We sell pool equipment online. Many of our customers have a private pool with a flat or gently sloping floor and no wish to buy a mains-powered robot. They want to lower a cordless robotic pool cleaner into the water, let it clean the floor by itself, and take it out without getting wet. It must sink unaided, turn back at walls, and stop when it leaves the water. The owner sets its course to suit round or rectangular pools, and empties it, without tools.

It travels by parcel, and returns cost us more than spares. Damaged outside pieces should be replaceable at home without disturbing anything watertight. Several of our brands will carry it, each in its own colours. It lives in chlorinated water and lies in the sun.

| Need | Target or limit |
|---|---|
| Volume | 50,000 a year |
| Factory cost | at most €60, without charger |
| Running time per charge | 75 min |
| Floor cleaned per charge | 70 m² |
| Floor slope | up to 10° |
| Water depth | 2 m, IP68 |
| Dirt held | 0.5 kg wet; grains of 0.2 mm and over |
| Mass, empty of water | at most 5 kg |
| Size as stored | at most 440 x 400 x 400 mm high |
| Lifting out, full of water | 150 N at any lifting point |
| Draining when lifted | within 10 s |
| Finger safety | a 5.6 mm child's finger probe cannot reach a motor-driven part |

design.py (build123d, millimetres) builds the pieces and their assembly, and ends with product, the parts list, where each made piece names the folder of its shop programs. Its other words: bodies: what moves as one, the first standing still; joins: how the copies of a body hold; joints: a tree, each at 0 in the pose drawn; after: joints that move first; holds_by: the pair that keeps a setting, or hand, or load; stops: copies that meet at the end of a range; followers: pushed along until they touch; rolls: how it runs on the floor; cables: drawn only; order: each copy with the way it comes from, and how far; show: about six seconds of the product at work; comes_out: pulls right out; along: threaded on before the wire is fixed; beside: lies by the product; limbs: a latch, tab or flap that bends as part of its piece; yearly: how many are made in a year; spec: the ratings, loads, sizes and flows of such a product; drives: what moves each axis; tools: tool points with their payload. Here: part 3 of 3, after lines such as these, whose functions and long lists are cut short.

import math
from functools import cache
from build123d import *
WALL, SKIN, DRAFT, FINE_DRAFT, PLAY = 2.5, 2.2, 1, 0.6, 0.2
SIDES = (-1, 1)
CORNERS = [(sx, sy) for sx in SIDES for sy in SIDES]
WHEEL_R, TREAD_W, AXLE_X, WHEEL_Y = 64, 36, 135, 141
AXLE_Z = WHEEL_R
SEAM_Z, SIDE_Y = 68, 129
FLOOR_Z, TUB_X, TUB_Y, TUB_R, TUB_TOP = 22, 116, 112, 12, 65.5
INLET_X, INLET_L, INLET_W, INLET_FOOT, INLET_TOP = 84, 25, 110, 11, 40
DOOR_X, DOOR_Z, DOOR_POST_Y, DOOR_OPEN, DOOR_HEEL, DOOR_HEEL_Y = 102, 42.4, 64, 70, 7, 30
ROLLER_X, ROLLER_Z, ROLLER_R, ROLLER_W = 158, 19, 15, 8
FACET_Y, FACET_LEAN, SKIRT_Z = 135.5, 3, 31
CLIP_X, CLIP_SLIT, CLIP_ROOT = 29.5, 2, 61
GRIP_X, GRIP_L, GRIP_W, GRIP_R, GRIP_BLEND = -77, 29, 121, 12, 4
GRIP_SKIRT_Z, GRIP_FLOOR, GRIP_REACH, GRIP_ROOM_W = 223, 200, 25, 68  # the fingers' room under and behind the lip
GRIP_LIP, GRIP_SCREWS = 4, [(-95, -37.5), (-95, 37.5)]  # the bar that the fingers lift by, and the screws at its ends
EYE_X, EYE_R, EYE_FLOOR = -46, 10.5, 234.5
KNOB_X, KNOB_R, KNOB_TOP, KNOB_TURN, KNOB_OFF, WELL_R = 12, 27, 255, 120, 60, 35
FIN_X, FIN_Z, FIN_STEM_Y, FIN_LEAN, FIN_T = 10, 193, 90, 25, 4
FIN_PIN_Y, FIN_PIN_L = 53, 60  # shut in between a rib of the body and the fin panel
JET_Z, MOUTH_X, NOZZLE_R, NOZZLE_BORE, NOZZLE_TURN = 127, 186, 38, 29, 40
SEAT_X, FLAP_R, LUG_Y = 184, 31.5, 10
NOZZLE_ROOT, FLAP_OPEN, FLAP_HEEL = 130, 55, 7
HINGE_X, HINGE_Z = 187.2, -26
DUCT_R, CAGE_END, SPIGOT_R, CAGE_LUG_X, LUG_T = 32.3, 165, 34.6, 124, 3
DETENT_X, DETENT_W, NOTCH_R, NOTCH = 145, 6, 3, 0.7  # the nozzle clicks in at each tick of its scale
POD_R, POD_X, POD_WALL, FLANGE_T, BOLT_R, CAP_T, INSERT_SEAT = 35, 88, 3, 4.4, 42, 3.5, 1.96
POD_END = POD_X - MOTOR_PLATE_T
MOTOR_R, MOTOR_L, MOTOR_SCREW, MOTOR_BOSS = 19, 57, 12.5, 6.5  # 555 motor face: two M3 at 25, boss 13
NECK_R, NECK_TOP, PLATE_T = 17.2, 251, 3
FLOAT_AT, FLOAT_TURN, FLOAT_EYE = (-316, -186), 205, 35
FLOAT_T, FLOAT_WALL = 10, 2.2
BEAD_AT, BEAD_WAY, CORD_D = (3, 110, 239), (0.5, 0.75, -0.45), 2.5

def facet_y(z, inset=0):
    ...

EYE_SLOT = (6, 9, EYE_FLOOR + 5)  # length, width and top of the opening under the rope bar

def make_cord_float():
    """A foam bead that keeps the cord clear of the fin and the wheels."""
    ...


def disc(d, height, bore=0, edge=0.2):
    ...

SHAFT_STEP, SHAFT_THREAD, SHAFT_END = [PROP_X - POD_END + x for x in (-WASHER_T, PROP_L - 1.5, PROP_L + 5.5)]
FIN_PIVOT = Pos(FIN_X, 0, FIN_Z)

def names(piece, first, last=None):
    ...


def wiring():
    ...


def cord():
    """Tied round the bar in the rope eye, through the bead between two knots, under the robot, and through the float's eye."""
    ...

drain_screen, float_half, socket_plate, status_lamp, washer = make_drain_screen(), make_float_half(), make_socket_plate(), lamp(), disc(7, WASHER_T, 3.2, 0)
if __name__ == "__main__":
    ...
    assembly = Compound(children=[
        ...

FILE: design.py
        FIN_PIVOT * Pos(0, FIN_PIN_Y, 0) * Rot(-90, 0, 0) * disc(4, FIN_PIN_L, edge=0.4),  # Fin pin-1
        *[Pos(*FLOAT_AT, FLOAT_T / 2) * Rot(0, 0, FLOAT_TURN) * Rot(flip, 0, 0) * float_half for flip in (180, 0)],  # Float half
        Plane(BEAD_AT, z_dir=BEAD_WAY).location * make_cord_float(),  # Cord float-1
    ])


# ---------------------------------------------------------------- product

WHITE, GREY, BLUE, BLACK, POD_GREEN = "#e9eaf0 plastic", "#8a949c plastic", "#1c4fa8 plastic", "#131417 plastic", "#c9d3c0 plastic"
MADE = {
    "Chassis": ("ASA", GREY), "Body": ("ASA", GREY), "Spine": ("ASA", BLUE), "Side panel": ("ASA", WHITE), "Fin panel": ("ASA", WHITE),
    "Wheel": ("PP", BLACK), "Tread": ("TPE", "black rubber"), "Axle pin": ("acetal (POM)", WHITE), "Hub cap": ("PP", "#4a5f8f plastic"),
    "Guide roller": ("PP", WHITE), "Inlet flap": ("ABS", BLACK), "Drain flap": ("silicone", "grey rubber"),
    "Ballast": ("mild steel S235", "zinc steel"), "Ballast lid": ("ASA", GREY), "Brush holder": ("PP", BLACK), "Filter frame": ("PP", WHITE), "Filter mesh": ("fabric", "white fabric"), "Drain screen": ("fabric", "white fabric"),
    "Pod": ("PC-ABS", POD_GREEN), "End cap": ("PC-ABS", POD_GREEN), "Motor plate": ("stainless steel 316", "stainless steel"), "Lid": ("PC-ABS", POD_GREEN), "Strap": ("PC", "clear"), "Cage": ("PC", "clear"),
    "Propeller": ("PP-GF30", "#d9d2a8 plastic"), "Nozzle": ("ASA", "#141a2a plastic"), "Nozzle flap": ("PP", "#c3c6c0 plastic"),
    "Battery cradle": ("PP", BLACK), "Battery pad": ("foam", "black foam"), "Controller": ("FR4", "green plastic"),
    "Power ring": ("ASA", "#3a4050 plastic"), "Socket plate": ("ASA", WHITE), "Contact pin": ("stainless steel 316", "stainless steel"),
    "Rocker": ("ASA", "#30343a plastic"), "Fin": ("PP", "#e6e6e4 plastic"), "Fin weight": ("stainless steel 316", "stainless steel"),
    "Float half": ("ASA", WHITE), "Cord float": ("foam", "#1a1e28 foam"),
}
STAINLESS = {"finish": "stainless steel", "material": "stainless steel 316"}
EPDM = {"finish": "black rubber", "material": "rubber EPDM"}
RESIN = {"bought": "epoxy potting resin", "finish": "black plastic", "material": "epoxy"}
MOTOR = "DC motor 555, 12 V 40 W, 3000 rpm, 0.08 N m, ball bearings, thermal cut-out, long 4 mm stainless shaft stepped to a flatted M3 end"


def thread(male, d, pitch, start, end):
    return {"male": male, "d": d, "pitch": pitch, "from": start, "to": end}


BOUGHT = {
    "Shell screw": {"bought": "TAPPING 3.5x13", **STAINLESS}, "Long screw": {"bought": "TAPPING 2.9x13", **STAINLESS}, "Short screw": {"bought": "TAPPING 2.9x9.5", **STAINLESS},
    "Washer head screw": {"bought": "washer head tapping screw 3.5 x 9.5, A4", **STAINLESS, "threads": [thread(True, 3.5, -1.3, [0, 0, 0], [0, 0, -9.5])]},
    "Cap screw": {"bought": "ISO7045 M3x10", **STAINLESS}, "Insert": {"bought": "INSERT M3x4"}, "Propeller nut": {"bought": "ISO10511 M3", **STAINLESS},
    "Cap washer": {"bought": "ISO7089 M3", **STAINLESS}, "Propeller washer": {"bought": "ISO7089 M3", **STAINLESS},
    "Stop sleeve": {"bought": "spacer sleeve 3.2 x 5 x 3.5, A4", **STAINLESS},
    "Strap liner": {"bought": "self-adhesive EPDM foam tape 9 x 2, 76 long", "finish": "black foam", "material": "foam", "grams": 0.2},
    "Socket potting": {**RESIN, "grams": 1.1}, "Pin potting": {**RESIN, "grams": 0.1}, "Magnet potting": {**RESIN, "grams": 0.1},
    "Sealing screw": {"bought": "sealing screw M3 x 10, A4, with an O-ring in its head", **STAINLESS, "threads": [thread(True, 3, 0.5, [0, 0, 0], [0, 0, -10])]},
    "Motor": {"bought": MOTOR, "finish": "zinc steel", "material": "steel", "grams": 155, "threads": [thread(False, 3, 0.5, [side * MOTOR_SCREW, 0, 0], [side * MOTOR_SCREW, 0, -6.5]) for side in SIDES]},
    "Motor rotor": {"bought": MOTOR, **STAINLESS, "grams": 70, "threads": [thread(True, 3, 0.5, [0, 0, SHAFT_THREAD], [0, 0, SHAFT_END])]},
    "Lip seal": {"bought": "shaft lip seal 4 x 10 x 4, FKM, stainless spring", "finish": "black rubber", "material": "rubber FKM", "grams": 0.5},
    "Socket seal": {"bought": "ORING 28x1.5", "material": "rubber EPDM"}, "Ring friction ring": {"bought": "ORING 34x1.5", "material": "rubber EPDM"},
    # The face seals are 2 to 3% smaller than their grooves' inner walls, so that they stay on while the pod is closed
    "Cap seal": {"bought": "O-ring 66 x 2, EPDM", **EPDM, "grams": 0.8}, "Hub seal": {"bought": "O-ring 31 x 1.5, EPDM", **EPDM, "grams": 0.2},
    "Lid seal": {"bought": "O-ring 104 x 2, EPDM", **EPDM, "grams": 1.3},
    "Battery": {"bought": "lithium-ion battery pack 3S2P 18650, 11.1 V 5.2 Ah, with protection board and thermistor", "finish": "blue plastic", "material": "PVC", "grams": 300},
    "Status lamp": {"bought": "LED 3 mm, green, 12 V 0.1 W with built-in resistor", "finish": "#203028 plastic", "material": "epoxy", "grams": 0.2},
    # Both magnets lie sunk in their seats under epoxy: the ring's under its glue, the fin's under a poured cap
    "Ring magnet": {"bought": "MAGNET 5x5"}, "Fin magnet": {"bought": "MAGNET 10x4"},
    "Flap pin": {"bought": "grooved pin ISO 8743 2 x 30, A4", **STAINLESS}, "Fin pin": {"bought": "knurled hinge pin 4 x 60, A4, knurled 8 long at its outer end", **STAINLESS},
    "Strip brush": {"bought": "strip brush 4 x 180, PP back, nylon bristles 13.5 long", "finish": "black plastic", "material": "PP", "grams": 7},
}
UP, DOWN = [0, 0, 1], [0, 0, -1]
JETS = list(enumerate(SIDES, 1))
WHEELS = list(enumerate(CORNERS, 1))


def put(copies, way=None, travel=None):
    step = {"put": [copies] if isinstance(copies, str) else copies}
    return {**step, "from": way, "travel": travel} if way else step


def pour(copies):
    return {"put": copies, "in_place": "poured"}


def drive_unit(k, sx):
    out, back = [sx, 0, 0], [-sx, 0, 0]
    return {"group": f"drive {k}", "steps": [
        put(f"End cap-{k}"), put(f"Lip seal-{2 * k - 1}", out, 15), put(f"Lip seal-{2 * k}", out, 15), put(f"Hub seal-{k}", back, 10), put(f"Motor plate-{k}", back, 10),
        put([f"Motor-{k}", f"Motor rotor-{k}"], back, 60), put(names("Sealing screw", 2 * k - 1, 2 * k), out, 30),
    ]}


LID_STEPS = [
    put("Lid-1"), put(names("Contact pin", 3, 4), DOWN, 80), pour(names("Pin potting", 1, 2)), put("Ring friction ring-1", UP, 15),
    {"group": "ring", "steps": [put("Power ring-1"), put("Ring magnet-1", DOWN, 10)]}, put("@ring", UP, 30),
    {"group": "socket", "steps": [put("Socket plate-1"), put(names("Contact pin", 1, 2), DOWN, 35), put("Status lamp-1", DOWN, 30), pour(["Socket potting-1"]), put("Socket seal-1", DOWN, 25)]}, put("@socket", UP, 30),
    put(names("Long screw", 3, 4), DOWN, 80), put("Controller-1", DOWN, 65), put(names("Short screw", 3, 6), DOWN, 70), put("Lid seal-1", DOWN, 10),
]
POD_STEPS = [
    put("Pod-1"),
    *[step for k, sx in JETS for step in (put(names("Insert", 6 * k - 5, 6 * k), [sx, 0, 0], 10), put(f"Cap seal-{k}", [sx, 0, 0], 10), drive_unit(k, sx), put(f"@drive {k}", [sx, 0, 0], 70), put(names("Cap washer", 6 * k - 5, 6 * k), [sx, 0, 0], 20), put(names("Cap screw", 6 * k - 5, 6 * k), [sx, 0, 0], 30))],
    put("Battery-1", UP, 45), put("Battery pad-1", UP, 10), put("Battery cradle-1", UP, 55), put(names("Long screw", 1, 2), UP, 65),
    {"group": "lid", "steps": LID_STEPS}, put("@lid", UP, 40), put(names("Shell screw", 27, 30), UP, 110), put(names("Short screw", 11, 12), UP, 110),
    *[step for k, sx in JETS for step in (put(f"Propeller washer-{2 * k - 1}", [sx, 0, 0], 25), put(f"Propeller-{k}", [sx, 0, 0], 25), put(f"Propeller washer-{2 * k}", [sx, 0, 0], 10), put(f"Propeller nut-{k}", [sx, 0, 0], 10), put(f"Cage-{k}", [sx, 0, 0], 50))],
]
COVER_STEPS = [
    put("Body-1"),
    {"group": "rocker", "steps": [put("Rocker-1"), put("Fin weight-1", [0, 1, 0], 40), put("Fin magnet-1", [0, -1, 0], 10), pour(["Magnet potting-1"])]}, put("@rocker", UP, 95), put("Fin pin-1", [0, 1, 0], 90),
    put("Spine-1", UP, 145), put("Side panel-1", UP, 225), put("Fin panel-1", UP, 225), put(names("Shell screw", 1, 18), DOWN, 205),
    put(names("Short screw", 7, 8), [0, 1, 0], 15), put(names("Short screw", 9, 10), [0, -1, 0], 15),
    {"group": "pod", "steps": POD_STEPS}, put("@pod", DOWN, 245),
    *[step for k, _ in JETS for step in ({"group": f"strap {k}", "steps": [put(f"Strap-{k}"), put(f"Strap liner-{k}", UP, 100)]}, put(f"@strap {k}", DOWN, 165))], put(names("Shell screw", 19, 26), DOWN, 175),
    *[step for k, sx in JETS for step in ({"group": f"nozzle {k}", "steps": [put(f"Nozzle-{k}"), put(f"Nozzle flap-{k}", [sx, 0, 0], 12), put(f"Flap pin-{k}", [0, 1, 0], 55)]}, put(f"@nozzle {k}", [sx, 0, 0], 65), put(f"Stop sleeve-{k}", DOWN, 75), put(f"Short screw-{k}", DOWN, 75))],
    put("Fin-1", UP, 70),
]
ORDER = [
    put("Chassis-1"), put(names("Ballast", 1, 2), UP, 60), put(names("Ballast lid", 1, 2), UP, 55), put(names("Drain screen", 1, 2), UP, 60), put(names("Inlet flap", 1, 2), UP, 45), put(names("Washer head screw", 1, 4), UP, 55),
    put(names("Guide roller", 1, 2), DOWN, 35), put(names("Drain flap", 1, 4), DOWN, 30),
    {"group": "brush", "steps": [put("Brush holder-1"), put("Strip brush-1", DOWN, 12)]}, put("@brush", DOWN, 25), put(names("Washer head screw", 5, 10), DOWN, 30),
    *[step for k, (sx, sy) in WHEELS for step in ({"group": f"wheel {k}", "steps": [put(f"Wheel-{k}"), put(f"Tread-{k}", [0, sy, 0], 40)]}, put(f"@wheel {k}", [0, sy, 0], 10), put(f"Axle pin-{k}", [0, sy, 0], 70), put(f"Hub cap-{k}", [0, sy, 0], 10))],
    {"group": "filter", "steps": [put("Filter mesh-1"), put("Filter frame-1", UP, 20)]}, put("@filter", UP, 70),
    {"group": "cover", "steps": COVER_STEPS}, put("@cover", UP, 105), put("Cord float-1", [0, 1, 0], 80), put("Float half-1", UP, 20), put("Float half-2", UP, 20),
]
COVER = [
    "Body-1", "Spine-1", "Side panel-1", "Fin panel-1", "Fin pin-1", "Cord float-1", "Pod-1", "Lid-1", "Lid seal-1", "Battery-1", "Battery pad-1", "Battery cradle-1", "Controller-1",
    "Socket plate-1", "Socket seal-1", "Socket potting-1", "Status lamp-1", "Ring friction ring-1",
    *[copy for piece, count in (("Shell screw", 30), ("Short screw", 12), ("Long screw", 4), ("Insert", 12), ("Cap screw", 12), ("Cap washer", 12), ("Pin potting", 2), ("Sealing screw", 4), ("Lip seal", 4), ("Contact pin", 4), ("End cap", 2), ("Cap seal", 2), ("Motor", 2), ("Cage", 2), ("Motor plate", 2), ("Hub seal", 2), ("Stop sleeve", 2), ("Strap", 2), ("Strap liner", 2)) for copy in names(piece, 1, count)],
]
CLIP_OPEN, DETENT_OPEN = 6.8, 2.6

product = {
    "name": "Cordless robotic pool cleaner",
    "yearly": 50000,
    "pieces": {**{name: {"folder": name.lower().replace(" ", "_"), "material": material, "finish": finish} for name, (material, finish) in MADE.items()}, **BOUGHT},
    "bodies": {
        "chassis": ["Chassis-1"],
        "cover": COVER,
        **{f"wheel {k}": [f"Wheel-{k}", f"Tread-{k}", f"Hub cap-{k}"] for k, _ in WHEELS},
        **{f"roller {k}": [f"Guide roller-{k}"] for k, _ in JETS},
        **{f"inlet flap {k}": [f"Inlet flap-{k}"] for k, _ in JETS},
        **{f"propeller {k}": [f"Motor rotor-{k}", *names("Propeller washer", 2 * k - 1, 2 * k), f"Propeller-{k}", f"Propeller nut-{k}"] for k, _ in JETS},
        **{f"nozzle {k}": [f"Nozzle-{k}", f"Flap pin-{k}"] for k, _ in JETS},
        **{f"nozzle flap {k}": [f"Nozzle flap-{k}"] for k, _ in JETS},
        "fin": ["Rocker-1", "Fin-1", "Fin weight-1", "Fin magnet-1", "Magnet potting-1"],
        "power ring": ["Power ring-1", "Ring magnet-1"],
    },
    "joins": [
        *[join for k, _ in WHEELS for join in ([f"Tread-{k}", f"Wheel-{k}", "overmould"], [f"Hub cap-{k}", f"Wheel-{k}", "snap"], [f"Axle pin-{k}", "Chassis-1", "snap"])],
        *[join for k, _ in JETS for join in ([f"Drain screen-{k}", "Chassis-1", "glue"], [f"Cage-{k}", f"End cap-{k}", "snap"], [f"Strap liner-{k}", f"Strap-{k}", "glue"], [f"Flap pin-{k}", f"Nozzle-{k}", "press"], [f"Contact pin-{k}", "Socket plate-1", "press"], [f"Contact pin-{k + 2}", "Lid-1", "press"])],
        *[[copy, f"End cap-{k}", "press"] for k, _ in JETS for copy in names("Lip seal", 2 * k - 1, 2 * k)],
        *[[copy, "Chassis-1", "snap"] for copy in names("Drain flap", 1, 4)],
        *[[copy, "Pod-1", "press"] for copy in names("Insert", 1, 12)],  # the knurled inserts are melted in
        # the poured resin bonds to its cup, and round the pins and the lamp, as it sets
        ["Socket potting-1", "Socket plate-1", "glue"], ["Status lamp-1", "Socket plate-1", "glue"], *[[copy, "Lid-1", "glue"] for copy in names("Pin potting", 1, 2)],
        ["Magnet potting-1", "Rocker-1", "glue"],
        ["Float half-2", "Float half-1", "weld"], *[[copy, "Chassis-1", "weld"] for copy in names("Ballast lid", 1, 2)],  # ultrasonic
        ["Strip brush-1", "Brush holder-1", "snap"], ["Filter frame-1", "Filter mesh-1", "overmould"], ["Filter frame-1", "Chassis-1", "rests"],
        ["Battery pad-1", "Battery-1", "glue"], ["Ring magnet-1", "Power ring-1", "glue"],
        ["Fin-1", "Rocker-1", "snap"], ["Fin weight-1", "Rocker-1", "glue"], ["Fin magnet-1", "Rocker-1", "glue"], ["Fin pin-1", "Body-1", "press"],
    ],

    "joints": [
        # The two clips hold the cover down; it is the hand's to lift only once they are open
        {"name": "cover", "type": "slide", "on": "chassis", "moves": "cover", "at": [0, 0, SEAM_Z], "axis": UP, "range": [0, 110], "comes_out": True, "after": {"clip 1": CLIP_OPEN, "clip 2": CLIP_OPEN}, "holds_by": "hand"},
        *[{"name": f"wheel {k}", "type": "hinge", "on": "chassis", "moves": f"wheel {k}", "at": [sx * AXLE_X, sy * (WHEEL_Y + TREAD_W / 2), AXLE_Z], "axis": [0, 1, 0]} for k, (sx, sy) in WHEELS],
        *[joint for k, sx in JETS for joint in (
            {"name": f"propeller {k}", "type": "hinge", "on": "cover", "moves": f"propeller {k}", "at": [sx * POD_END, 0, JET_Z], "axis": [sx, 0, 0]},
            {"name": f"nozzle {k}", "type": "hinge", "on": "cover", "moves": f"nozzle {k}", "at": [sx * DETENT_X, 0, JET_Z], "axis": [sx, 0, 0], "range": [-NOZZLE_TURN, NOZZLE_TURN], "holds_by": [f"Cage-{k}", f"Nozzle-{k}"]},
            {"name": f"nozzle flap {k}", "type": "hinge", "on": f"nozzle {k}", "moves": f"nozzle flap {k}", "at": [sx * HINGE_X, 0, JET_Z + HINGE_Z], "axis": [0, sx, 0], "range": [0, FLAP_OPEN], "holds_by": "load"},
            {"name": f"inlet flap {k}", "type": "hinge", "on": "chassis", "moves": f"inlet flap {k}", "at": [sx * DOOR_X, 0, DOOR_Z], "axis": [0, sx, 0], "range": [0, DOOR_OPEN], "holds_by": "load"},
            {"name": f"roller {k}", "type": "hinge", "on": "chassis", "moves": f"roller {k}", "at": [sx * ROLLER_X, 0, ROLLER_Z], "axis": [0, 1, 0]},
        )],
        {"name": "fin", "type": "hinge", "on": "cover", "moves": "fin", "at": [FIN_X, FIN_STEM_Y, FIN_Z], "axis": [0, 1, 0], "range": [-FIN_LEAN, FIN_LEAN], "holds_by": "load"},
        {"name": "power ring", "type": "hinge", "on": "cover", "moves": "power ring", "at": [KNOB_X, 0, NECK_TOP - 4], "axis": UP, "range": [0, KNOB_TURN], "holds_by": ["Ring friction ring-1", "Power ring-1"]},
    ],
    "limbs": [
        {"name": f"clip {k}", "of": panel_copy, "box": [[-CLIP_X, min(side * 125, side * 140), SKIRT_Z - 1], [CLIP_X, max(side * 125, side * 140), CLIP_ROOT]], "at": [0, side * facet_y(CLIP_ROOT, SKIN / 2), CLIP_ROOT], "axis": [side, 0, 0], "range": [0, CLIP_OPEN]}
        for (k, side), panel_copy in zip(JETS, ("Side panel-1", "Fin panel-1"))
    ] + [
        {"name": f"detent {k}", "of": f"Cage-{k}", "box": [[DETENT_X + 1, -DETENT_W / 2 - 0.7, DUCT_R - 1], [CAGE_END + 1, DETENT_W / 2 + 0.7, NOZZLE_R]], "at": [sx * (DETENT_X + 1), 0, JET_Z + (DUCT_R + POD_R) / 2], "axis": [0, sx, 0], "range": [0, DETENT_OPEN]}
        for k, sx in JETS
    ],
    "followers": [{"joint": f"detent {k}", "between": [f"detent {k}", f"Nozzle-{k}"], "toward": -1} for k, _ in JETS],
    "stops": [
        {"joint": "cover", "at": 0, "between": ["Body-1", "Chassis-1"]},
        *[{"joint": f"nozzle {k}", "at": side * NOZZLE_TURN, "between": [f"Nozzle-{k}", f"Stop sleeve-{k}"]} for k, _ in JETS for side in SIDES],
        *[{"joint": f"nozzle flap {k}", "at": at, "between": [f"Nozzle flap-{k}", f"Nozzle-{k}"]} for k, _ in JETS for at in (0, FLAP_OPEN)],
        *[{"joint": f"inlet flap {k}", "at": at, "between": [f"Inlet flap-{k}", "Chassis-1"]} for k, _ in JETS for at in (0, DOOR_OPEN)],
        *[{"joint": "fin", "at": side * FIN_LEAN, "between": ["Rocker-1", "Body-1"]} for side in SIDES],
        *[{"joint": "power ring", "at": at, "between": ["Power ring-1", "Lid-1"]} for at in (0, KNOB_TURN)],
    ],
    "drives": [{"joint": f"propeller {k}", "by": [f"Motor-{k}", f"Motor rotor-{k}"], "rated": 0.08, "peak": 0.25, "speed": 18000, "brake": False} for k, _ in JETS],
    "tools": [{"on": "Chassis-1", "at": [0, 0, FLOOR_Z + WALL], "payload_kg": 0.5}],
    # The wheels run free: the jet that points backward pushes the robot along
    "rolls": {"along": [1, 0, 0], "wheels": [[f"wheel {k}", f"Tread-{k}"] for k, _ in WHEELS]},
    "beside": names("Float half", 1, 2),
    # 11.1 V, from the pack through J1, a slow 5 A fuse and the main switch Q4, which the power ring's reed turns on:
    # motor 1 by Q1 and J2, motor 2 by Q2 and J3; one at a time, 3.6 A, 9 A at the start; 0.75 mm2 pairs.
    # 12.6 V 1.8 A, from the charger: the socket's pins, a pair to J5, the charge switch Q5, a blocking diode, the pack. Q5 is on only while the thermistor reads 0 to 45 C.
    # 5 V 30 mA, from a regulator that the main switch or the charger feeds: microcontroller and the fin's two Hall sensors on the board;
    # pairs to the water pins (J7; under 6 kilohms is wet, a film is 20 or more) and the pack's thermistor (J4). The lamp takes 8 mA by Q3 and a pair to J6.
    # There is no stop button: the ring cuts the motors' rail; dry pins, a plugged charger or a jam on the shunt turn Q1 and Q2 off; each motor has its own thermal cut-out.
    "cables": [*wiring(), *cord()],  # the cord and its knots carry no current
    "order": ORDER,
    "show": [
        {"move": {"power ring": KNOB_TURN, "nozzle 1": 20, "nozzle 2": -20}, "seconds": 0.8},
        {"light": True, "seconds": 0.2},
        {"move": {"propeller 2": -720, "nozzle flap 2": FLAP_OPEN, "inlet flap 1": 60, "inlet flap 2": 60, "fin": FIN_LEAN, "roll": -30}, "seconds": 0.5},
        {"move": {"propeller 2": -3600, "roll": -400}, "seconds": 1.5, "steady": True},
        {"move": {"nozzle flap 2": 0, "inlet flap 1": 0, "inlet flap 2": 0, "fin": 0}, "seconds": 0.5},
        {"move": {"propeller 1": -720, "nozzle flap 1": FLAP_OPEN, "inlet flap 1": 60, "inlet flap 2": 60, "fin": -FIN_LEAN, "roll": -370}, "seconds": 0.5},
        {"move": {"propeller 1": -3600, "roll": 0}, "seconds": 1.5, "steady": True},
        {"move": {"nozzle flap 1": 0, "inlet flap 1": 0, "inlet flap 2": 0, "fin": 0}, "seconds": 0.5},
    ],
    "spec": {"grams": 4500, "volts": 11.1, "watts": 40, "ip": 68, "run_hours": 1.25, "loads": [
        # lifted out full of water, by the grip or by the cord; and 2 m of water on the pod
        {"on": "Spine-1", "newtons": 150, "way": UP, "at": [GRIP_X - (GRIP_L + GRIP_LIP) / 2, 0, GRIP_SKIRT_Z]}, {"on": "Body-1", "newtons": 150, "way": UP, "at": [EYE_X, 0, EYE_SLOT[2]]}, {"in": "Pod-1", "bar": 0.2},
    ], "flows": [
        {"of": "water", "bar": 0.05, "in": [sx * INLET_X, 0, INLET_FOOT + 3], "out": [sx * (SEAT_X - 6), 0, JET_Z], "open": {f"inlet flap {k}": 60, f"nozzle flap {k}": FLAP_OPEN}} for k, sx in JETS
    ]},
}
